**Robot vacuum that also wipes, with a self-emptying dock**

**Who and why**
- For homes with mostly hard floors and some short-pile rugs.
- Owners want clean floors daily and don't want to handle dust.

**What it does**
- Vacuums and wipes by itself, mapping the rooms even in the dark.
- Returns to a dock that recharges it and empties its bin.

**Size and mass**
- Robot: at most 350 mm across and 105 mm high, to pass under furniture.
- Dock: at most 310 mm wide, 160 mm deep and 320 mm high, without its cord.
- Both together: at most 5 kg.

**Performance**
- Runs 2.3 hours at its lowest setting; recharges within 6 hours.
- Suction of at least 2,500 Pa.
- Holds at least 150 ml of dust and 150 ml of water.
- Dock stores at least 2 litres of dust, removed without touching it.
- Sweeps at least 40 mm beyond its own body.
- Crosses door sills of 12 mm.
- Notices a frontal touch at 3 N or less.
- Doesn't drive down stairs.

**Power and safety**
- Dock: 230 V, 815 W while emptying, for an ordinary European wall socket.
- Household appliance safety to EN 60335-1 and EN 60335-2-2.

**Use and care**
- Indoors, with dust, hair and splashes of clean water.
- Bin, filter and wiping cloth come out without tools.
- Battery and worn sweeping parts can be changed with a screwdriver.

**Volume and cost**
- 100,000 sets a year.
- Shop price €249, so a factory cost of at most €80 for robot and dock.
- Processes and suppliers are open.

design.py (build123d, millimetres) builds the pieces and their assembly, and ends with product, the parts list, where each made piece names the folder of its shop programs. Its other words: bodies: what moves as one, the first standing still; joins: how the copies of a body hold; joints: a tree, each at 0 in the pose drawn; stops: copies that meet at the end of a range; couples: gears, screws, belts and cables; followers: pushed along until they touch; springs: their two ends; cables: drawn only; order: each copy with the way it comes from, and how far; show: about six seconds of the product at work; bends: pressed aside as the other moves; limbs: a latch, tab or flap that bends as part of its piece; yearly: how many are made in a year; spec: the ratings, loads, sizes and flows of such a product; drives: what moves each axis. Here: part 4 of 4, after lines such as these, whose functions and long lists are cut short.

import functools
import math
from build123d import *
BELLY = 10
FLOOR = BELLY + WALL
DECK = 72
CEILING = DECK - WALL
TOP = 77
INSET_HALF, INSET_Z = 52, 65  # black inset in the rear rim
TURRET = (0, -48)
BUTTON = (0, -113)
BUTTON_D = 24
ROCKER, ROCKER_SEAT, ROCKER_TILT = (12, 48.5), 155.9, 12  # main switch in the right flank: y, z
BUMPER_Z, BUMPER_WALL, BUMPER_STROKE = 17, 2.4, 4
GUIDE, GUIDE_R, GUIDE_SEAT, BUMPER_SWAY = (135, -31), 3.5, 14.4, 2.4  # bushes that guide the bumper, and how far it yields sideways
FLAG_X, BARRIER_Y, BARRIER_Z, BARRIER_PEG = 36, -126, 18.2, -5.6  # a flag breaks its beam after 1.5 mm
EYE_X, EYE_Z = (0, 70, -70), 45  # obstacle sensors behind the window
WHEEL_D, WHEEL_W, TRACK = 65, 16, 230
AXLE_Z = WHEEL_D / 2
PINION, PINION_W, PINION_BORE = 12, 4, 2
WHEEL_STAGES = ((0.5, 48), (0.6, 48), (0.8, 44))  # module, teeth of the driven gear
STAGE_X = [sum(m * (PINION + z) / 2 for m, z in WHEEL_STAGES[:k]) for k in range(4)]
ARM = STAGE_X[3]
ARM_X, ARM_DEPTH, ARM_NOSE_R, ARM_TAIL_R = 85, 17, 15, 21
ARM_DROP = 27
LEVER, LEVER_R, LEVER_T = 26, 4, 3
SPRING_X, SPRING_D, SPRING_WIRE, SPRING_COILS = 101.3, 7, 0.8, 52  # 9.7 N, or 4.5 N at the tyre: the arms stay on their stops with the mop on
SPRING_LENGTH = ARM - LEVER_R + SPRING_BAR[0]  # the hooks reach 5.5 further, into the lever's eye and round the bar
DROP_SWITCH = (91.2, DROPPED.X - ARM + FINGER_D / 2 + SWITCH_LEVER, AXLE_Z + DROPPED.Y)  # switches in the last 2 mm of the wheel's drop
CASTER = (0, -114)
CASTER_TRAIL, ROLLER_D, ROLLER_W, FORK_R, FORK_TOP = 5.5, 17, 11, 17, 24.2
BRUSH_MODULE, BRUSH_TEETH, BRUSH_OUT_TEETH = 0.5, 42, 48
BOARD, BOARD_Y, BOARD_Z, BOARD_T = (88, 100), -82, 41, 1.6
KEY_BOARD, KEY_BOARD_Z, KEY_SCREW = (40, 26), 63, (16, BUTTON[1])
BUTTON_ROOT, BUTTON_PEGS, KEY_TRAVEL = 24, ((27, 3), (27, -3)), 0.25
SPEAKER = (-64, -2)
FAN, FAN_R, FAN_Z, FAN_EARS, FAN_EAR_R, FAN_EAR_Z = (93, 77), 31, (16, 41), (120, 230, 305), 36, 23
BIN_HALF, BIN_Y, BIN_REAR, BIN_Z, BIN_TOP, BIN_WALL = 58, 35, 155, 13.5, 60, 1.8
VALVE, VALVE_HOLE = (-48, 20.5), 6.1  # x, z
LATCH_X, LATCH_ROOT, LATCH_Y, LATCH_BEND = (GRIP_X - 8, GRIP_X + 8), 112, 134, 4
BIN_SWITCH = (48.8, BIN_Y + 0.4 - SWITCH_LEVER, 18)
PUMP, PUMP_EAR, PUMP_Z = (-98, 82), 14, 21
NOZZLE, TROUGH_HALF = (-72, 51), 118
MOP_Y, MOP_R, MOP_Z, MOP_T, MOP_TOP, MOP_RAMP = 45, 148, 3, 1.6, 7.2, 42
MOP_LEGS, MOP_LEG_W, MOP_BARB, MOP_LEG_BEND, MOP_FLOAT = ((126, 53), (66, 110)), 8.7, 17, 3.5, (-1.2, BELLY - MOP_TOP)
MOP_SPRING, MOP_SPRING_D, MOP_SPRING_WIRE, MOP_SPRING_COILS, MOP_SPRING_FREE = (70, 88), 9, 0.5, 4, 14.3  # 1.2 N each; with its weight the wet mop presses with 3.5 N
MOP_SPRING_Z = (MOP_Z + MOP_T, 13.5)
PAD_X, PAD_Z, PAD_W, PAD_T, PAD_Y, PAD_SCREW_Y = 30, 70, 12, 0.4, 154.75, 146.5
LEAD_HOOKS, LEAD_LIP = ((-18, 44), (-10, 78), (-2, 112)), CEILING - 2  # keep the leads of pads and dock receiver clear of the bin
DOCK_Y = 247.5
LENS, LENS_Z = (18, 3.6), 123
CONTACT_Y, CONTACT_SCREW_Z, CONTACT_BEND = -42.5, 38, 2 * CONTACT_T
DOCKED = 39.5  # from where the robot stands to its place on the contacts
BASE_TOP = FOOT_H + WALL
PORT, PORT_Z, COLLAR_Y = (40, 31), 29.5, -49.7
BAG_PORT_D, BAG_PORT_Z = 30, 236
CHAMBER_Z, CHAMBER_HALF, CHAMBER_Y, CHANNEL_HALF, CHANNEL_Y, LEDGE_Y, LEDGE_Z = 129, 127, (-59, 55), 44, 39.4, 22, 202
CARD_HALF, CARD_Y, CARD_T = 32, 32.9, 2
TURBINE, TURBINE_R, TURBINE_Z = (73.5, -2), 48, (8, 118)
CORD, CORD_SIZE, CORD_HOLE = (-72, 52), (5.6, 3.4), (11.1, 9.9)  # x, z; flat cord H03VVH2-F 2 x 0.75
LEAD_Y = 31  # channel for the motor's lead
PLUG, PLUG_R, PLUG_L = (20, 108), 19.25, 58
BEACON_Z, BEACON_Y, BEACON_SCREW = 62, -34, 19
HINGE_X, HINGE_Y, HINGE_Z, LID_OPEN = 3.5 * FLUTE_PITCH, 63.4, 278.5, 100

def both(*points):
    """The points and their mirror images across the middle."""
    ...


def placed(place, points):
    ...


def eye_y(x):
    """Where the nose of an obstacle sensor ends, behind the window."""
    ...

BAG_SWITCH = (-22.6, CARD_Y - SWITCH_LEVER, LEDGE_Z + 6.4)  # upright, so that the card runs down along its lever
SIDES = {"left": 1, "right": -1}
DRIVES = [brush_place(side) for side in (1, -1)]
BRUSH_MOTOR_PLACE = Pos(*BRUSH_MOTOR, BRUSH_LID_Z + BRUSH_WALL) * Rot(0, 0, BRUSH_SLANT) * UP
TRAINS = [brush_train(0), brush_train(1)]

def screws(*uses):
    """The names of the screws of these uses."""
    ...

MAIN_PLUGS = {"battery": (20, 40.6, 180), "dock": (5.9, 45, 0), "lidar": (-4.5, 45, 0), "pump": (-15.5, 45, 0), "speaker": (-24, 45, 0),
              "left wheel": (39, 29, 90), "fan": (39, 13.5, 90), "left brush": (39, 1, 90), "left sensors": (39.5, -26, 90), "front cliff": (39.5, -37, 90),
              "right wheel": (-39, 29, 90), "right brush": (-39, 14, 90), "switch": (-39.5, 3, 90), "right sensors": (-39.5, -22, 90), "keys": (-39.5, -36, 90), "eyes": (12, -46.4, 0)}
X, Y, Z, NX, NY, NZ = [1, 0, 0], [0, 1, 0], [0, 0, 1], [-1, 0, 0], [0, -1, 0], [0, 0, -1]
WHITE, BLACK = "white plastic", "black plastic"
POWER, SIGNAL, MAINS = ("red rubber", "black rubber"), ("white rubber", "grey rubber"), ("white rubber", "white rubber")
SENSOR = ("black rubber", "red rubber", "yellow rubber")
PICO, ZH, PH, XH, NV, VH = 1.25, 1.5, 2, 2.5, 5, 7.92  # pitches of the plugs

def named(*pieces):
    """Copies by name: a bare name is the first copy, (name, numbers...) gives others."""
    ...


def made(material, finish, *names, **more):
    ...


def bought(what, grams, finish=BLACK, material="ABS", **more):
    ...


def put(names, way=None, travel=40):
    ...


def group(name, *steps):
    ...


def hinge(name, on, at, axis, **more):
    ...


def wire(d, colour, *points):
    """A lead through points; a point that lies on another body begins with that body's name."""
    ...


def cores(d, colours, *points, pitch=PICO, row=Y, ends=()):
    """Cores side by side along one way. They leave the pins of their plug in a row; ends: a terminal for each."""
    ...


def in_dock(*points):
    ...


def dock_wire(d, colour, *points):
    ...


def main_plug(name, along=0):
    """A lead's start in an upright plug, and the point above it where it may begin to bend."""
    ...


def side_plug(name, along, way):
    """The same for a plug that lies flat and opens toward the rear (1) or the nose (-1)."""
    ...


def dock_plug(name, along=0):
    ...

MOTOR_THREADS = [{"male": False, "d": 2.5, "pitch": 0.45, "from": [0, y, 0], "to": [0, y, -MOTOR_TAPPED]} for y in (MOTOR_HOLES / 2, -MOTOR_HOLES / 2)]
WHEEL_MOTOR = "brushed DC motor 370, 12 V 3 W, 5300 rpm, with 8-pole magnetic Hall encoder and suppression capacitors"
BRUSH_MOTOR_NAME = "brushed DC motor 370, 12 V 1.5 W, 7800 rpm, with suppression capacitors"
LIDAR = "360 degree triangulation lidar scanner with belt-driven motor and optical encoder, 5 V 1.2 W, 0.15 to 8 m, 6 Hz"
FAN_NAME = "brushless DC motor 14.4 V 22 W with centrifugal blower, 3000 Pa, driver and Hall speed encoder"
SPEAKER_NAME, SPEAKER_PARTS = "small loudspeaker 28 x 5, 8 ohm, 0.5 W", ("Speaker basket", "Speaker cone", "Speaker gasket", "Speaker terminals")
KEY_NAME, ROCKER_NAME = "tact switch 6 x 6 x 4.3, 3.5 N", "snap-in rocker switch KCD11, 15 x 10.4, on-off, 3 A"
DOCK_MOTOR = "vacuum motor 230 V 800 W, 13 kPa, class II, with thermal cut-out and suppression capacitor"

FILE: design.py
PIECES = {
    **made("ABS", BLACK, "Chassis", "Bumper retainer", "Left arm case", "Right arm case", "Arm lid", "Left wheel box", "Right wheel box", "Wheel",
           "Suction mouth", "Fan duct", "Duct floor", "Mop plate", "Bag chamber", "Riser", "Riser cover"),
    **made("ABS", WHITE, "Top shell", "Top plate", "Turret guard", "Bumper", "Dock upper shell", "Dock lid"),
    **made("ABS V0", WHITE, "Dock lower shell"),
    **made("PC-ABS V0", BLACK, "Battery door", "Dock base", "Motor shroud"),
    **made("PC", BLACK, "Button strip", "Indicator lens"),
    **made("PC", BLACK, "Bumper window", "Contact carrier", "Dock panel"),  # the true grade is dyed, with no carbon black, and passes 85% of infrared at 940 nm
    **made("PC", "silver paint", "Button"),
    **made("ABS", "clear", "Bin tub", "Tank lid", "Bin lid"),
    **made("ABS", "grey plastic", "Filter frame"),
    **made("PP", "clear", "Board shield"),
    **made("acetal (POM)", WHITE, "First gear", "Output gear", "Brush gear", "Caster roller"),
    **made("acetal (POM)", BLACK, "Brush case", "Brush lid", "Bumper guide"),
    **made("PA6", "#e6dfc8 plastic", "Motor pinion", "Second gear", "Brush shaft"),
    **made("PA6", BLACK, "Caster fork", "Brush core"),
    **made("TPE", "black rubber", "Buffer strip", "Brush hub", "Mouth lip", "Port collar"),
    **made("TPE", "dark grey rubber", "Tyre"),
    **made("silicone", "grey rubber", "Inlet flap", "Emptying flap", "Fill plug", "Water socket", "Fan grommet"),
    **made("rubber EPDM", "black rubber", "Motor cradle", "Motor seal", "Bag shutter"),
    **made("foam", "black rubber", "Inlet gasket", "Outlet gasket", "Fan gasket", "Battery pad", "Prefilter", "Riser gasket", "Shroud gasket", "Motor filter", "Lid seal",
           "Filter seal", "Bin lid seal", "Bag gasket", "Collar seal"),
    **made("felt", "grey felt", "Felt washer"),
    **made("fabric", "#7fb2d9 fabric", "Mop cloth"),
    **made("card", "white card", "Bag card"),
    **made("stainless spring steel 301", "stainless steel", "Bumper spring", flexible=True),
    **made("phosphor bronze", "nickel", "Dock contact", flexible=True),
    **made("brass C260", "nickel", "Charging pad"),
    **made("cold-heading steel C10C", "zinc steel", "Axle", "Caster stem"),
    **made("spring steel", "steel", "Wheel spring"),
    **made("stainless steel 304", "stainless steel", "Mop spring"),
    **made("FR4", "green plastic", "Main board", "Button board", "Dock board"),
    "Wheel motor": bought(WHEEL_MOTOR, 36, "zinc steel", "steel", threads=MOTOR_THREADS),
    "Wheel motor rotor": bought(WHEEL_MOTOR, 19, "steel", "steel"),
    "Brush motor": bought(BRUSH_MOTOR_NAME, 33, "zinc steel", "steel", threads=MOTOR_THREADS),
    "Brush motor rotor": bought(BRUSH_MOTOR_NAME, 17, "steel", "steel"),
    "Lidar base": bought(LIDAR, 93),
    "Lidar head": bought(LIDAR, 50),
    "Fan": bought(FAN_NAME, 85),
    "Fan impeller": bought(FAN_NAME, 25),
    "Dock motor": bought(DOCK_MOTOR, 560, "zinc steel", "steel"),
    "Dock motor rotor": bought(DOCK_MOTOR, 290, "steel", "steel"),

    "Battery": bought("lithium-ion battery pack 4S1P 18650, 14.4 V 2.6 Ah, with protection board, thermistor and keyed 3-pin socket", 200, "blue plastic"),
    "Pump": bought("diaphragm water pump 5 V 0.5 W with check valve and suppression capacitor", 22, WHITE),
    "Tank valve": bought("spring poppet check valve for 6 mm hole", 1, WHITE),
    "Hose connector": bought("barbed connector for hose of 2.5 mm bore", 0.1, WHITE, "PP"),
    "Speaker basket": bought(SPEAKER_NAME, 5.2, "zinc steel", "zinc steel"),
    "Speaker cone": bought(SPEAKER_NAME, 0.16, "black", "paper or polyester film", flexible=True),
    "Speaker gasket": bought(SPEAKER_NAME, 0.08, "grey", "grey board"),
    "Speaker terminals": bought(SPEAKER_NAME, 0.03, "green", "epoxy board with solder pads"),
    "Microswitch": bought("subminiature microswitch with lever, 13 x 6, 3 A", 1),
    "Tact switch": bought(KEY_NAME, 0.25),
    "Tact plunger": bought(KEY_NAME, 0.03),
    "Main switch": bought(ROCKER_NAME, 1.5, BLACK, "PA6"),
    "Main rocker": bought(ROCKER_NAME, 0.3, BLACK, "PA6"),
    "Light barrier": bought("slotted photo interrupter 3.3 V, 5 mm gap, with lead", 1),
    "Cliff sensor": bought("infrared reflective cliff sensor module 3.3 V, with lead", 2),
    "Obstacle sensor": bought("infrared reflective proximity sensor module 3.3 V, with lead", 2),
    "Wall sensor": bought("infrared distance sensor module 3.3 V, with lead", 2),
    "Dock receiver": bought("twin 38 kHz infrared receiver module 3.3 V, self-adhesive", 2),
    "Beacon": bought("three-beam infrared LED beacon module 5 V 3 x 20 mA, with shade and lead", 3),
    "Dock lamp": bought("white LED light bar 3 V 10 mA, self-adhesive, with lead", 1, WHITE),
    "Power supply": bought("encapsulated power supply 230 V to 19 V 0.6 A, class II, with fuse and leads", 60),
    "Cord bushing": bought("strain relief bushing, hole 11.1 x 9.9, flat cord 5.6 x 3.4", 1, BLACK, "PA6"),
    "Mains plug": bought("contour mains plug CEE 7/17, 10 A, on flat cord H03VVH2-F 2 x 0.75 mm2", 90, WHITE, "PVC"),
    "Fine filter": bought("pleated HEPA 13 filter 56 x 70 x 12", 12, "white paper", "paper"),
    "Dust bag": bought("nonwoven dust bag 2.5 l", 22, "white fabric", "fabric"),
    "Bristle tuft": bought("tuft of nylon bristles 0.2 mm, 48 long", 0.3, BLACK, "PA6", flexible=True),
    "Inner bush": bought("sintered bronze bush 4 x 7 x 5", 1, "bronze", "sintered bronze"),
    "Outer bush": bought("flanged sintered bronze bush 5 x 8 x 8, flange 10 x 1", 2, "bronze", "sintered bronze"),
    "Caster pin": bought("knurled stainless pin 3 x 18", 1, "stainless steel", "stainless steel 304"),
    "Hinge pin": bought("knurled stainless pin 3 x 10", 0.5, "stainless steel", "stainless steel 304"),
    "Fan spacer": bought("brass spacer 2.3 x 3.2 x 4.5", 0.15, "brass", "brass C360"),
    "Arm pin": {"bought": "ISO2338 2x16"}, "Brush pin": {"bought": "ISO2338 2x14"},
    "Caster clip": {"bought": "DIN6799 3.2"}, "Dock foot": {"bought": "FOOT 12x1.5"},
    "Large screw": {"bought": "TAPPING 2.9x9.5"}, "Long screw": {"bought": "TAPPING 2.2x9.5"}, "Short screw": {"bought": "TAPPING 2.2x6.5"}, "Motor screw": {"bought": "ISO7045 M2.5x5"}}  # the last with a locking patch

BODIES = {
    "dock": [],
    "robot": named("Chassis", "Top shell", "Top plate", "Button strip", "Button", "Button board", "Tact switch", "Turret guard", "Lidar base", "Main switch", "Contact carrier", ("Charging pad", 1, 2), "Dock receiver",
                   "Bumper spring", ("Light barrier", 1, 2), ("Cliff sensor", 1, 2, 3), "Wall sensor", ("Wheel spring", 1, 2), "Left wheel box", "Right wheel box", ("Microswitch", 1, 2, 3),
                   ("Brush case", 1, 2), ("Brush lid", 1, 2), ("Brush motor", 1, 2), ("Brush pin", 1, 2, 3, 4), ("Felt washer", 1, 2), "Battery", "Battery pad", "Battery door", "Main board", "Board shield",
                   *SPEAKER_PARTS, "Suction mouth", "Mouth lip", "Inlet gasket", "Outlet gasket", "Fan duct", "Duct floor", "Fan gasket", "Fan", ("Fan grommet", 1, 2, 3), ("Fan spacer", 1, 2, 3), "Water socket", "Hose connector", "Pump")
    + screws("left box", "right box", "shell", "left brush drive", "right brush drive", "board", "fan", "guard", "sensors", "leaf", "pump", "mouth", "duct", "lidar", "key board", "pads", "carrier", "door",
             "left brush motor", "right brush motor"),
    "bumper": named("Bumper", "Bumper window", "Buffer strip", "Bumper retainer", ("Bumper guide", 1, 2), ("Obstacle sensor", 1, 2, 3)) + screws("retainer", "guides"),
    "mop": named("Mop plate", "Mop cloth", ("Mop spring", 1, 2)), "main switch": named("Main rocker"),
    "bin": named("Bin tub", "Tank lid", "Bin lid", "Bin lid seal", "Fill plug", "Filter frame", "Filter seal", "Prefilter", "Fine filter", "Inlet flap", "Emptying flap", "Tank valve"),
    "caster": named("Caster fork", "Caster stem", "Caster clip", "Caster pin"), "roller": named("Caster roller"),
    "lidar": named("Lidar head"), "fan": named("Fan impeller"), "lid": named("Dock lid"), "dock motor": named("Dock motor rotor"),
    "key": named("Tact plunger"), "bag": named("Dust bag", "Bag card", "Bag gasket", "Bag shutter")}

TRAVEL = {"name": "travel", "type": "turn-slide", "on": "dock", "moves": "robot", "at": [0, 0, AXLE_Z], "axis": NY, "about": Z, "range": {"slide": [-DOCKED, 400], "turn": [-180, 180]}, "loose": True}
JOINTS = [
    # a push on its flank also swings the bumper by up to 1 degree, so that the flag of that side comes first; only the straight stroke is a joint
    {"name": "bumper", "type": "slide", "on": "robot", "moves": "bumper", "at": [*GUIDE, FLOOR], "axis": Y, "range": [0, BUMPER_STROKE]},
    {"name": "mop", "type": "slide", "on": "robot", "moves": "mop", "at": [0, MOP_SPRING[1], BELLY], "axis": Z, "range": list(MOP_FLOAT), "lifted": True},
    {"name": "bin", "type": "slide", "on": "robot", "moves": "bin", "at": [0, 95, FLOOR], "axis": Y, "range": [0, 135], "comes_out": True, "after": {"travel.slide": 200, "latch": LATCH_BEND}, "holds_by": ["Chassis-1", "Bin tub-1"]},
    {"name": "key", "type": "slide", "on": "robot", "moves": "key", "at": [*BUTTON, KEY_BOARD_Z + BOARD_T + 3], "axis": NZ, "range": [0, KEY_TRAVEL]},
    {"name": "bag", "type": "slide", "on": "dock", "moves": "bag", "at": [0, DOCK_Y + CARD_Y + CARD_T / 2, BAG_PORT_Z], "axis": Z, "range": [0, 145], "comes_out": True, "lifts_off": True, "after": {"lid": LID_OPEN}},
    hinge("main switch", "robot", (-ROCKER_SEAT, *ROCKER), NY, range=[0, 2 * ROCKER_TILT], holds_by=named("Main switch", "Main rocker")),
    hinge("caster", "robot", (*CASTER, FORK_TOP), Z),
    hinge("roller", "caster", (0, CASTER[1] + CASTER_TRAIL, ROLLER_D / 2), X),
    hinge("lidar", "robot", (*TURRET, DECK), Z),
    hinge("fan", "robot", (*FAN, FAN_Z[0]), Z),
    hinge("dock motor", "dock", (TURBINE[0], DOCK_Y + TURBINE[1], 60), Z),
    hinge("lid", "dock", (0, DOCK_Y + HINGE_Y, HINGE_Z), NX, range=[0, LID_OPEN], holds_by="hand")]  # open, the lid leans on its stop past centre

DRIVE_LIST = [
    {"joint": "lidar", "by": named("Lidar base", "Lidar head"), "rated": 0.003, "peak": 0.01, "speed": 2160},
    {"joint": "fan", "by": named("Fan", "Fan impeller"), "rated": 0.008, "peak": 0.012, "speed": 108000},
    {"joint": "dock motor", "by": named("Dock motor", "Dock motor rotor"), "rated": 0.15, "peak": 0.3, "speed": 180000}]

JOINS = [[*named(a, b), how] for a, b, how in (
    ("Top plate", "Top shell", "snap"), ("Button strip", "Top plate", "glue"), ("Tact switch", "Button board", "solder"), ("Dock receiver", "Top shell", "glue"), ("Main switch", "Top shell", "snap"),
    ("Bumper window", "Bumper", "glue"), ("Buffer strip", "Bumper", "snap"), *((("Obstacle sensor", k), "Bumper", "glue") for k in (1, 2, 3)),
    ("Microswitch", "Left wheel box", "glue"), (("Microswitch", 2), "Right wheel box", "glue"), (("Microswitch", 3), "Chassis", "glue"), (("Microswitch", 4), "Bag chamber", "glue"),
    ("Caster stem", "Caster fork", "press"), ("Caster pin", "Caster fork", "press"), ("Caster clip", "Caster stem", "snap"),
    ("Battery pad", "Chassis", "glue"), ("Speaker gasket", "Chassis", "glue"), ("Mouth lip", "Chassis", "snap"), ("Inlet gasket", "Suction mouth", "glue"), ("Outlet gasket", "Fan duct", "glue"),
    ("Fan duct", "Duct floor", "weld"), ("Fan gasket", "Duct floor", "glue"), *((("Fan grommet", k), "Fan", "snap") for k in (1, 2, 3)),  # welds are ultrasonic
    ("Tank lid", "Bin tub", "weld"), ("Bin lid seal", "Bin lid", "glue"), ("Bin lid seal", "Bin tub", "press"), ("Fill plug", "Tank lid", "snap"), ("Fine filter", "Filter frame", "press"), ("Inlet flap", "Bin tub", "snap"),
    ("Emptying flap", "Bin tub", "snap"), ("Tank valve", "Bin tub", "glue"), ("Water socket", "Chassis", "press"),
    ("Hose connector", "Water socket", "press"), *((("Mop spring", k), "Mop plate", "press") for k in (1, 2)),
    ("Mop cloth", "Mop plate", "glue"),  # the cloth peels off hook tape that is stuck to the plate
    *((("Dock foot", k), "Dock base", "glue") for k in (1, 2, 3, 4)), ("Indicator lens", "Dock upper shell", "glue"), ("Dock lamp", "Indicator lens", "glue"), ("Port collar", "Riser", "press"),
    ("Riser cover", "Riser", "weld"), ("Riser gasket", "Riser", "glue"), ("Shroud gasket", "Motor shroud", "glue"), ("Motor filter", "Bag chamber", "press"), ("Cord bushing", "Dock lower shell", "snap"),
    ("Filter seal", "Filter frame", "glue"), ("Collar seal", "Port collar", "glue"), ("Bag gasket", "Bag card", "glue"), ("Bag shutter", "Bag card", "glue"),
    ("Dust bag", "Bag card", "glue"), ("Lid seal", "Bag chamber", "glue"), ("Hinge pin", "Bag chamber", "press"), (("Hinge pin", 2), "Bag chamber", "press"))]

AXES, COUPLES, STOPS, SPRINGS, BENDS, MODULES, LEADS = [], [], [], [], [], [], []
for k, (name, side) in enumerate(SIDES.items(), 1):
    case, box, out, inward = f"{name.title()} arm case-1", f"{name.title()} wheel box-1", [side, 0, 0], [-side, 0, 0]
    one = lambda *pieces: [f"{piece}-{k}" for piece in pieces]
    arm_pins, brush_pins = named(("Arm pin", 2 * k - 1, 2 * k)), named(("Brush pin", 2 * k - 1, 2 * k))
    second, first, pinion = f"Brush gear-{2 * k - 1}", f"Brush gear-{2 * k}", f"Motor pinion-{k + 2}"
    tufts = named(("Bristle tuft", 3 * k - 2, 3 * k - 1, 3 * k))
    BODIES.update({
        f"{name} arm": [case, *one("Arm lid", "Wheel motor", "Inner bush", "Outer bush"), *arm_pins, *screws(f"{name} arm", f"{name} wheel motor")],
        f"{name} wheel": one("Wheel", "Tyre", "Axle", "Output gear"), f"{name} second gear": one("Second gear"), f"{name} first gear": one("First gear"),
        f"{name} wheel rotor": one("Wheel motor rotor", "Motor pinion"),
        f"{name} brush": [*one("Brush shaft", "Brush hub", "Brush core"), *tufts, *screws(f"{name} brush")], f"{name} brush second gear": [second], f"{name} brush first gear": [first],
        f"{name} brush rotor": [*one("Brush motor rotor"), pinion]})
    wheel_train = [f"{name} {part}" for part in ("wheel rotor", "first gear", "second gear", "wheel")]
    brush_parts = [f"{name} brush{part}" for part in ("", " second gear", " first gear", " rotor")]
    AXES += [hinge(f"{name} arm", "robot", (side * ARM_X, -ARM, AXLE_Z), NX, range=[0, ARM_DROP], lifted=True),
             *(hinge(body, f"{name} arm", (side * (ARM_X + 9), x - ARM, AXLE_Z), X) for body, x in zip(wheel_train, STAGE_X)),
             *(hinge(body, "robot", (place.position.X, place.position.Y, 20), Z) for body, place in zip(brush_parts, TRAINS[k - 1]))]
    gears = one("Motor pinion", "First gear", "Second gear", "Output gear")
    COUPLES += [{"follows": wheel_train[i], "drive": wheel_train[i + 1], "ratio": -WHEEL_STAGES[i][1] / PINION, "between": gears[i:i + 2]} for i in (2, 1, 0)]
    gears = [*one("Brush shaft"), second, first, pinion]
    COUPLES += [{"follows": brush_parts[i + 1], "drive": brush_parts[i], "ratio": -z / PINION, "between": [gears[i + 1], gears[i]]} for i, z in enumerate((BRUSH_OUT_TEETH, BRUSH_TEETH, BRUSH_TEETH))]
    DRIVE_LIST += [{"joint": f"{name} wheel", "by": one("Wheel motor", "Wheel motor rotor"), "rated": 0.12, "peak": 0.35, "speed": 540},
                   {"joint": f"{name} brush", "by": one("Brush motor", "Brush motor rotor"), "rated": 0.04, "peak": 0.15, "speed": 960}]
    STOPS += [{"joint": f"{name} arm", "at": 0, "between": [case, box]}, {"joint": f"{name} arm", "at": ARM_DROP, "between": [case, "Chassis-1"]}]
    SPRINGS.append({"copy": f"Wheel spring-{k}", "from": [f"{name} arm", [side * SPRING_X, LEVER_R - ARM, AXLE_Z + LEVER]], "to": ["robot", [side * SPRING_X, LEVER_R - ARM + SPRING_LENGTH, AXLE_Z + LEVER]]})
    SPRINGS.append({"copy": f"Mop spring-{k}", **{end: [body, [side * MOP_SPRING[0], MOP_SPRING[1], z]] for end, body, z in zip(("from", "to"), ("mop", "robot"), MOP_SPRING_Z)}})
    BENDS += [[tuft, other] for tuft in tufts for other in (*one("Tyre", "Wheel"), "Caster roller-1", "Dock panel-1")]
    JOINS += [[*one("Inner bush"), case, "press"], [*one("Outer bush", "Arm lid"), "press"], [*one("Motor pinion", "Wheel motor rotor"), "press"], [pinion, *one("Brush motor rotor"), "press"],
              [*one("Output gear", "Axle"), "press"], [*one("Wheel", "Axle"), "press"], [*one("Tyre", "Wheel"), "overmould"], [*one("Brush hub", "Brush core"), "overmould"],
              *([pin, case, "press"] for pin in arm_pins), *([pin, *one("Brush case"), "press"] for pin in brush_pins), *([*one("Brush hub"), tuft, "overmould"] for tuft in tufts)]
    MODULES += [
        group(f"{name} tyre", put(one("Wheel")), put(one("Tyre"), out), put(one("Axle"), out)),
        group(f"{name} arm", put([case]), put(one("Inner bush") + arm_pins, out), put(one("Wheel motor", "Wheel motor rotor"), inward), put(screws(f"{name} wheel motor"), out), put(one("Motor pinion"), out),
              put(one("First gear"), out), put(one("Second gear"), out), put(one("Output gear"), out), put(one("Arm lid"), out), put(one("Outer bush") + screws(f"{name} arm"), out), put([f"@{name} tyre"], out)),
        group(f"{name} box", put([box]), put(one("Microswitch"), NZ)),
        group(f"{name} brush lid", put(one("Brush lid")), put(one("Brush motor", "Brush motor rotor"), Z), put(screws(f"{name} brush motor"), NZ), put([pinion], NZ)),
        group(f"{name} brush drive", put(one("Brush case")), put(brush_pins, Z), put(one("Brush shaft"), Z), put([second], Z), put([first], Z), put([f"@{name} brush lid"], Z)),
        group(f"{name} brush", put(tufts + one("Brush core")), put(one("Brush hub"), Z))]
    flip = lambda *points: [(p[0], side * p[1], *p[2:]) if isinstance(p[0], str) else (side * p[0], *p[1:]) for p in points]
    # With red on plus a brush motor turns anticlockwise, seen on its shaft. The left one has red on minus, so that both brushes sweep inward.
    motor, plus, minus = placed(DRIVES[k - 1] * BRUSH_MOTOR_PLACE, [(8, 0), (8, 2.5), (8, -2.5)])
    x, y, z = DROP_SWITCH
    LEADS += [
        *cores(1.2, POWER, *main_plug(f"{name} wheel", -4), *flip((44, -56, 55.5), (49, -48, 52), (48, -40, 44), (46, -41, 37), (f"{name} arm", 50, -47.2, AXLE_Z + 2)), pitch=PH),
        *cores(0.8, SENSOR, *main_plug(f"{name} wheel", 1), *flip((42, -49, 55), (47, -42, 54), (49, -35, 44), (46, -38, 33), (f"{name} arm", 50, -47.2, AXLE_Z - 2)), pitch=PH),  # encoder
        *cores(0.8, SIGNAL, *main_plug(f"{name} wheel", 2), *flip((46, -47, 58), (66, -33, 63), (79, y + 14.5, 68.8), (x - 4, y + 15, 69), (x, y + 15, 66), (x, y + 14.5, 62)),
               pitch=3 * PH, ends=flip((x - 5, y + 9, z), (x + 5, y + 9, z))[::side]),
        *cores(1.2, POWER, *main_plug(f"{name} brush"), *flip((44, BOARD_Y + MAIN_PLUGS[f"{name} brush"][1] - 3, 58)), (motor[0] - side * 10, motor[1] + 8, 64.5), (motor[0] - side * 4, motor[1] + 3, 66),
               pitch=PH, ends=[(*terminal, 63) for terminal in (minus, plus)[::side]]),
        wire(1.4, "blue rubber", *main_plug(f"{name} sensors", 0.5 * PICO), *flip((44, -108, 56), (49, -112, 48), (46, -116, 36), (42, -124, 29), (40.5, -131, BARRIER_Z + 5.5))),
        wire(1.4, "blue rubber", *main_plug(f"{name} sensors", 1.5 * PICO), *flip((46, -106, 58), (58, -116, 53), (70, -122, 39), (92, -110, 34), (114, -82, 28), (124, -59, 20)))]

ORDER = [
    *MODULES,
    group("caster", put(named("Caster fork")), put(named("Caster stem"), NZ), put(named("Caster roller"), NZ), put(named("Caster pin"), X)),
    group("mouth", put(named("Suction mouth")), put(named("Inlet gasket"), Y)),
    group("fan", put(named("Fan", "Fan impeller")), put(named(("Fan grommet", 1, 2, 3)), NZ), put(named(("Fan spacer", 1, 2, 3)), Z)),
    group("duct", put(named("Duct floor")), put(named("Fan duct"), Z), put(named("Fan gasket"), NZ), put(named("Outlet gasket"), Y)),
    group("keys", put(named("Button board")), put(named("Tact switch", "Tact plunger"), Z)),
    group("carrier", put(named("Contact carrier")), put(named(("Charging pad", 1, 2)), Y), put(screws("pads"), NZ)),
    group("top", put(named("Top shell")), put(named("Main switch", "Main rocker"), NX, 25), put(named("Button"), Z), put(["@keys"], NZ), put(screws("key board"), NZ), put(named("Dock receiver"), NZ), put(["@carrier"], Y), put(screws("carrier"), NZ),
          put(named("Top plate"), Z), put(named("Button strip"), Z), put(named("Turret guard"), Z), put(screws("guard"), NZ), put(named("Lidar base", "Lidar head"), NZ, 60), put(screws("lidar"), NZ)),
    group("bumper", put(named("Bumper")), put(named("Bumper window", "Buffer strip"), NY, 150), put(named(("Obstacle sensor", 1, 2, 3)), Y),
          put(named("Bumper retainer"), NZ), put(screws("retainer"), NZ)),
    group("socket", put(named("Water socket")), put(named("Hose connector"), NY)),
    group("bin lid", put(named("Bin lid")), put(named("Bin lid seal"), NZ)),
    group("filter", put(named("Filter frame")), put(named("Prefilter"), Z), put(named("Fine filter"), Z), put(named("Filter seal"), Z)),
    group("bin", put(named("Bin tub")), put(named("Inlet flap", "Emptying flap", "Tank valve"), Y, 25), put(named("Tank lid"), Z), put(named("Fill plug"), Z), put(["@filter"], Z), put(["@bin lid"], Z)),
    group("mop", put(named("Mop plate")), put(named("Mop cloth"), NZ), put(named(("Mop spring", 1, 2)), Z)),
    group("robot", put(named("Chassis")), put(["@caster"], NZ), put(named("Caster clip"), NX, 10),
          put(named(("Cliff sensor", 1, 2, 3), ("Light barrier", 1, 2), "Wall sensor", "Pump", ("Microswitch", 3)), Z, 60), put(["@socket"], Z), put(named(*SPEAKER_PARTS), Z), put(screws("sensors", "pump"), Z),
          put(named("Bumper spring"), Z), put(screws("leaf"), Z), put(["@left arm", "@right arm"], Z, 80), put(["@left box", "@right box"], Z),
          put(screws("left box", "right box"), Z), put(named(("Wheel spring", 1, 2)), Z), put(["@left brush drive", "@right brush drive"], Z, 70), put(screws("left brush drive", "right brush drive"), Z),
          put(["@mouth"], Z, 60), put(screws("mouth"), NZ), put(named("Mouth lip"), NZ), put(["@fan"], Z, 60), put(screws("fan"), Z), put(["@duct"], Z), put(screws("duct"), Z),
          put(named("Main board"), Z), put(named("Board shield"), Z), put(screws("board"), Z), put(["@top"], Z, 70), put(screws("shell"), NZ, 55),
          put(["@bumper"], NY, 170), put(named(("Bumper guide", 1, 2)), NZ), put(screws("guides"), NZ), put(named("Battery pad"), NZ), put(named("Battery"), NZ), put(named("Battery door"), NZ),
          put(screws("door"), NZ), put(named(("Felt washer", 1, 2)), NZ), put(["@left brush", "@right brush"], NZ),
          put(screws("left brush", "right brush"), NZ), put(["@bin"], Y, 140), put(["@mop"], NZ)),
    group("riser", put(named("Riser")), put(named("Riser cover"), Y), put(named("Riser gasket"), NY)),
    group("panel", put(named("Dock panel")), put(named(("Dock contact", 1, 2), "Beacon"), Y), put(screws("contacts"), Y)),
    group("sleeve", put(named("Dock upper shell")), put(named("Indicator lens"), Y, 20), put(named("Dock lamp"), Y, 20)),
    group("chamber", put(named("Bag chamber")), put(named(("Microswitch", 4), "Motor filter", "Lid seal"), Z, 150)),
    group("bag", put(named("Bag card")), put(named("Bag shutter"), NY), put(named("Dust bag"), NY), put(named("Bag gasket"), Y)),
    put(named("Dock base")), put(named(("Dock foot", 1, 2, 3, 4)), NZ), put(["@riser"], Z), put(screws("riser"), NY, 15), put(["@panel"], NY), put(screws("panel"), Y, 15), put(named("Port collar"), NY),
    put(named("Collar seal"), NY),
    put(named("Dock board", "Power supply", "Motor cradle"), Z, 120), put(screws("dock boards"), Z), put(named("Dock motor", "Dock motor rotor"), Z, 120), put(named("Motor seal"), Z),
    put(named("Motor shroud"), Z, 120), put(screws("shroud"), Z), put(named("Shroud gasket"), Z), put(named("Dock lower shell"), Z, 270), put(screws("dock shell"), NZ), put(named("Cord bushing"), Y),
    put(named("Mains plug"), Y), put(["@sleeve"], Z, 160), put(["@chamber"], Z, 170), put(screws("chamber"), NZ, 125), put(["@bag"], Z, 150), put(named("Dock lid"), Z),
    put(named("Hinge pin"), X, 50), put(named(("Hinge pin", 2)), NX, 50), put(["@robot"], NY, 60)]

# Rails, all:
#   230 V, 4 A: cord, fuse on the dock board, then the power supply and, through the 16 A relay with its snubber, the dock motor with its own cut-out.
#   19 V, 0.6 A: power supply, dock board (5 V for its controller, beacon, lamp and bag switch), contacts, charging pads, and on the main board
#     a step-down charger that gives 0.6 A up to 16.8 V; it runs from the pads alone, and so wakes a flat pack.
#   14.4 V, 2.8 A: battery, fuse and main switch's MOSFET on the main board, then two DRV8870 bridges (wheels), two MOSFETs (brushes) and the fan's own driver;
#     the controller reads the current of each wheel and brush on a shunt, and stops one that jams.
#   5 V, 1 A: step-down converter; lidar, pump (MOSFET), speaker (PAM8302 amplifier).
#   3.3 V, 0.5 A: regulator; controller, mapping and Wi-Fi processor, gyro, encoders, wheel and bin switches, light barriers, infrared sensors, button board.
# The button wakes and stops the drives through the controller; the main switch cuts them off.
# A blue lead is a sensor's own sheathed lead of three or four cores.
CABLES = LEADS + [
    *(wire(1.6, colour, *side_plug("battery", s, 1), (19.5 + s, -19, 41), (18 + s, -15.5 + 0.9 * s, 30), (13 + s / 2, -16 + s, 23), (4, -17 + s, 22))
      for colour, s in (("red rubber", XH), ("white rubber", 0), ("black rubber", -XH))),
    *cores(1.3, POWER + SIGNAL, *main_plug("fan"), (45, -68, 58), (55, -58, 60), (59, -25, 44), (58, -6, 34), (62, 12, 30), (74, 25, 29), (77.5, 37, 30), (83, 48, 33), pitch=PH),
    *cores(0.9, SIGNAL, *main_plug("left sensors", 0.5 * PICO), (43, -103, 55), (48, -94, 49), (49, -78, 36), (46, -66, 25), (46, -40, 22), (49, -8, 21), (BIN_SWITCH[0], 18, 21),
           pitch=4 * PICO, ends=[(BIN_SWITCH[0] + s, 25.6, 21) for s in (0, -5)]),
    wire(1.4, "blue rubber", *main_plug("right sensors", 2.5 * PICO), (-45, -104, 59), (-56, -115, 58), (-70, -122, 54), (-95, -108, 46), (-124, -72, 46), (-139, -44, 45)),
    wire(1.4, "blue rubber", *main_plug("front cliff"), (38, -125, 56), (32, -134, 52), (20, -137, 37), (9, -138, 27), (6, -138, 20)),
    *(wire(1.4, "blue rubber", *side_plug("eyes", x / 35, -1), *way, ("bumper", x, eye_y(x) + 7.5, EYE_Z)) for x, way in zip(EYE_X, (
        [(11, -141, 51), (6, -141, 57), (0, -140.5, 52)],
        [(20, -141, 50), (36, -137, 57), (56, -131, 59), (68, -121, 56), (71, -121, 48)],
        [(5, -142, 50), (-10, -139, 60), (-36, -135, 60), (-58, -130, 60), (-72, -122, 60), (-76, -121, 50)]))),
    *cores(0.8, (*POWER, SENSOR[2], *SIGNAL), *main_plug("keys"), (-36, -115, 57), (-28, -104, 59), (-16, -95, 60), (-4, -92.5, 65), (0, -100.2, KEY_BOARD_Z + BOARD_T + 1.2)),
    *cores(1, SIGNAL, *main_plug("switch"), (-45, -79, 55), (-70, -82, 52), (-106, -80, 53), (-127, -54, 55), (-134, -28, 55), (-132, 2, 53), ends=[(-141.5, ROCKER[0], ROCKER[1] + s) for s in (5, 0)]),
    *cores(0.8, POWER + SIGNAL, *main_plug("lidar"), (-4.5, -32, 54), (-4, -25, 50), (-3, -18, 50), (-2, -17, 57), pitch=ZH, row=X),
    *cores(1, POWER, *main_plug("speaker"), (-26, -32, 54), (-32, -24, 48), (-44, -19, 39), (-57, -14, 24), (SPEAKER[0], SPEAKER[1] - 8.9, FLOOR + 3.9), pitch=ZH, row=X),
    *cores(1.1, POWER, *main_plug("pump", PH / 2), (-15, -32, 54), (-19, -24, 47), (-40, -6, 40), (-68, 24, 34), (-74, 70, 32), (-80, 108, 26), (-94, 112, 22), (PUMP[0], PUMP[1] + 22, PUMP_Z), pitch=PH, row=X),
    *cores(0.9, (*POWER, POWER[0], *SIGNAL, POWER[1]), *main_plug("dock", PICO / 2), (6.5, -32, 54), (5, -16, 47), (-8, -6, 45), (-18, 12, 47), (-20, 24, 61), (-19.5, 34, 68),
           *((x, y, LEAD_LIP + 0.5) for x, y in LEAD_HOOKS), (0, 122, 68), row=X,
           ends=[(3 - PAD_X, PAD_SCREW_Y - 3.5, INSET_Z - 0.4), *((x, 135, CEILING - 2.5) for x in (-1.5, -0.5, 0.5, 1.5)), (PAD_X - 3, PAD_SCREW_Y - 3.5, INSET_Z - 0.4)]),
    # silicone hoses of 2.5 mm bore on barbs, from socket to pump and from pump to the nozzle over the mop, drawn as solid cords
    wire(4, "clear", (VALVE[0], 17, VALVE[1]), (VALVE[0], 10, VALVE[1]), (-52, 1, 22), (-60.5, -2.5, 24), (-69, 1, 25), (-73, 11, 26), (-76, 32, 27), (-89, 48, 24), (PUMP[0] + 4.5, PUMP[1] - 21, PUMP_Z)),
    wire(4, "clear", (PUMP[0] - 4.5, PUMP[1] - 21, PUMP_Z), (PUMP[0] - 4.5, 53, PUMP_Z + 0.5), (-100, 45.5, 27), (-93, 44, 35.5), (-83, 47, 37.5), (-74.5, 50, 32), (*NOZZLE, FLOOR + 11), (*NOZZLE, FLOOR + 4)),
    # the mains cord is 1.5 m long, and drawn short; it and the motor's lead are sheathed flat cords, drawn as their two halves
    *cores(CORD_SIZE[0] / 2, MAINS, *in_dock((PLUG[0] - PLUG_L, PLUG[1], PLUG_R), (-56, PLUG[1] - 2, PLUG_R + 2), (CORD[0] + 2, 98, 36), (CORD[0], 86, CORD[1] - 2), (CORD[0], 74, CORD[1]), (CORD[0], 64, CORD[1]),
                                           (CORD[0], 54, CORD[1]), (-80, 32, 46), (-87, 22, 34)), pitch=CORD_SIZE[0] / 2, ends=in_dock(*(dock_plug("mains", s * VH / 2)[0] for s in (1, -1)))),
    *cores(CORD_SIZE[0] / 2, MAINS, *in_dock(*dock_plug("motor"), (-105, -6, 34), (-113, -1, 36), (-120, 8, 28), (-120, 20, 13), (-112, LEAD_Y - 1, 5.6), *((x, LEAD_Y, BASE_TOP + 1.7) for x in (-100, -40, 20)),
                                           (36, 28, 7), (48, 17, 14), (53, 8, 23.5)), pitch=VH),
    *(dock_wire(1.8, colour, *dock_plug("primary", s), (-73 + s, 24, 31), (-75 + s, 32, 32)) for colour, s in (("brown rubber", NV), ("blue rubber", -NV))),
    *cores(1.4, POWER, *in_dock(*dock_plug("supply"), (-50, 25, 31), (-50, 32, 32)), pitch=PH, row=X),
    dock_wire(1.4, "red rubber", *dock_plug("contacts", -PH / 2), (-35, -32, 33), (-PAD_X, CONTACT_Y + 1, CONTACT_SCREW_Z - 3)),
    dock_wire(1.4, "black rubber", *dock_plug("contacts", PH / 2), (-32, -28, 44), (-14, -34, 52), (18, -37, 53), (PAD_X - 3, -39, 49), (PAD_X - 2, CONTACT_Y + 1, CONTACT_SCREW_Z + 3)),
    *cores(0.9, POWER + SIGNAL, *in_dock(*dock_plug("beacon"), (-32, -15, 46), (-16, -24, 60), (-10, BEACON_Y + 1.6, BEACON_Z))),
    *cores(0.9, POWER, *in_dock(*dock_plug("lamp"), (-34, 4, 64), (-16, -30, 112), (-4, -54, LENS_Z), (0, -61.5, LENS_Z))),
    *cores(0.9, SIGNAL, *in_dock(*dock_plug("bag"), (-33, 10, 70), (-20, 28, 122), (-9, 28, 180), (-9, 26, LEDGE_Z - 1), (-10, 24, LEDGE_Z + 5), (-14, 21.5, LEDGE_Z + 6.5)),
           ends=in_dock(*((BAG_SWITCH[0] + 2.9, BAG_SWITCH[1] - 9, BAG_SWITCH[2] + s) for s in (0, 5))))]

AWAY, SWING = 160, 35


def drive(mm, turn, run):
    roll, steer = math.degrees(mm / AXLE_Z), turn * TRACK / WHEEL_D
    return {"travel.slide": mm, "travel.turn": turn, "left wheel": roll - steer, "right wheel": roll + steer, "roller": math.degrees(2 * mm / ROLLER_D),
            "left brush": -480 * run, "right brush": 480 * run, "lidar": 720 * run, "fan": 1440 * run}


product = {
    "name": "Lidar robot vacuum and mop with self-emptying dock",
    "yearly": 100000,
    "pieces": PIECES,
    "bodies": BODIES,
    "joins": JOINS,
    "joints": [TRAVEL, *AXES, *JOINTS],
    "drives": DRIVE_LIST,
    "couples": COUPLES,
    "stops": STOPS + [{"joint": "lid", "at": LID_OPEN, "between": ["Dock lid-1", "Bag chamber-1"]},
                      *({"joint": "bumper", "at": at, "between": ["Bumper guide-1", "Chassis-1"]} for at in (0, BUMPER_STROKE)),
                      *({"joint": "mop", "at": at, "between": [what, "Chassis-1"]} for at, what in zip(MOP_FLOAT, ("mop leg 1", "Mop plate-1")))],
    "springs": SPRINGS,
    "bends": BENDS + [["Bumper spring-1", "Bumper-1"], ["Dock contact-1", "Charging pad-1"], ["Dock contact-2", "Charging pad-2"], ["Collar seal-1", "Bin tub-1"]],
    "limbs": [{"name": "latch", "of": "Chassis-1", "box": [[LATCH_X[0] - 0.5, LATCH_ROOT, BELLY - 1], [LATCH_X[1] + 0.5, 160, BIN_Z + 1]], "at": [sum(LATCH_X) / 2, LATCH_ROOT, BELLY], "axis": NX, "range": [0, LATCH_BEND]},
              {"name": "button", "of": "Button-1", "box": [[-BUTTON_D, -BUTTON_D, KEY_BOARD_Z], [BUTTON_ROOT, BUTTON_D, TOP + 1]], "at": [BUTTON_ROOT, 0, DECK + 1.5], "axis": NY,
               "range": [0, round(math.degrees(KEY_TRAVEL / BUTTON_ROOT) - 0.05, 2)]},
              *({"name": f"mop leg {k}", "of": "Mop plate-1", "box": [[x - 3, y - 4.5, MOP_Z + MOP_T], [x + 3, y + 4.5, MOP_BARB + 4]], "at": [x, y, MOP_Z + MOP_T], "axis": NY if x > 0 else Y,
                 "range": [0, MOP_LEG_BEND]} for k, (x, y) in enumerate(both(*MOP_LEGS), 1))],
    "followers": [{"joint": "key", "between": ["Tact plunger-1", "Button-1"], "toward": -1}],
    "cables": CABLES,
    "order": ORDER,
    "show": [{"move": drive(AWAY, 0, 1.5), "seconds": 1.5, "steady": True}, {"move": {**drive(AWAY, SWING, 2.25), "caster": 90}, "seconds": 0.75, "steady": True},
             {"move": {**drive(AWAY, 0, 3), "caster": 0, "bumper": BUMPER_STROKE}, "seconds": 0.75, "steady": True}, {"move": {**drive(-DOCKED, 0, 4.5), "bumper": 0}, "seconds": 1.5, "steady": True},
             {"move": {"dock motor": 1440, "lid": LID_OPEN}, "light": True, "seconds": 1.5}],
    # The watts are the dock's while it empties the bin; the robot is rated at 40 W and runs for 140 minutes at its lowest setting.
    "spec": {"grams": 2400 + 2000, "volts": 230, "watts": 815, "run_hours": 2.3,
             "flows": [{"of": "air", "in": [0, DOCK_Y - 45, PORT_Z], "out": [0, DOCK_Y + 44, BAG_PORT_Z], "bore": 15}]},  # up to the bag's shutter, which is drawn shut
}
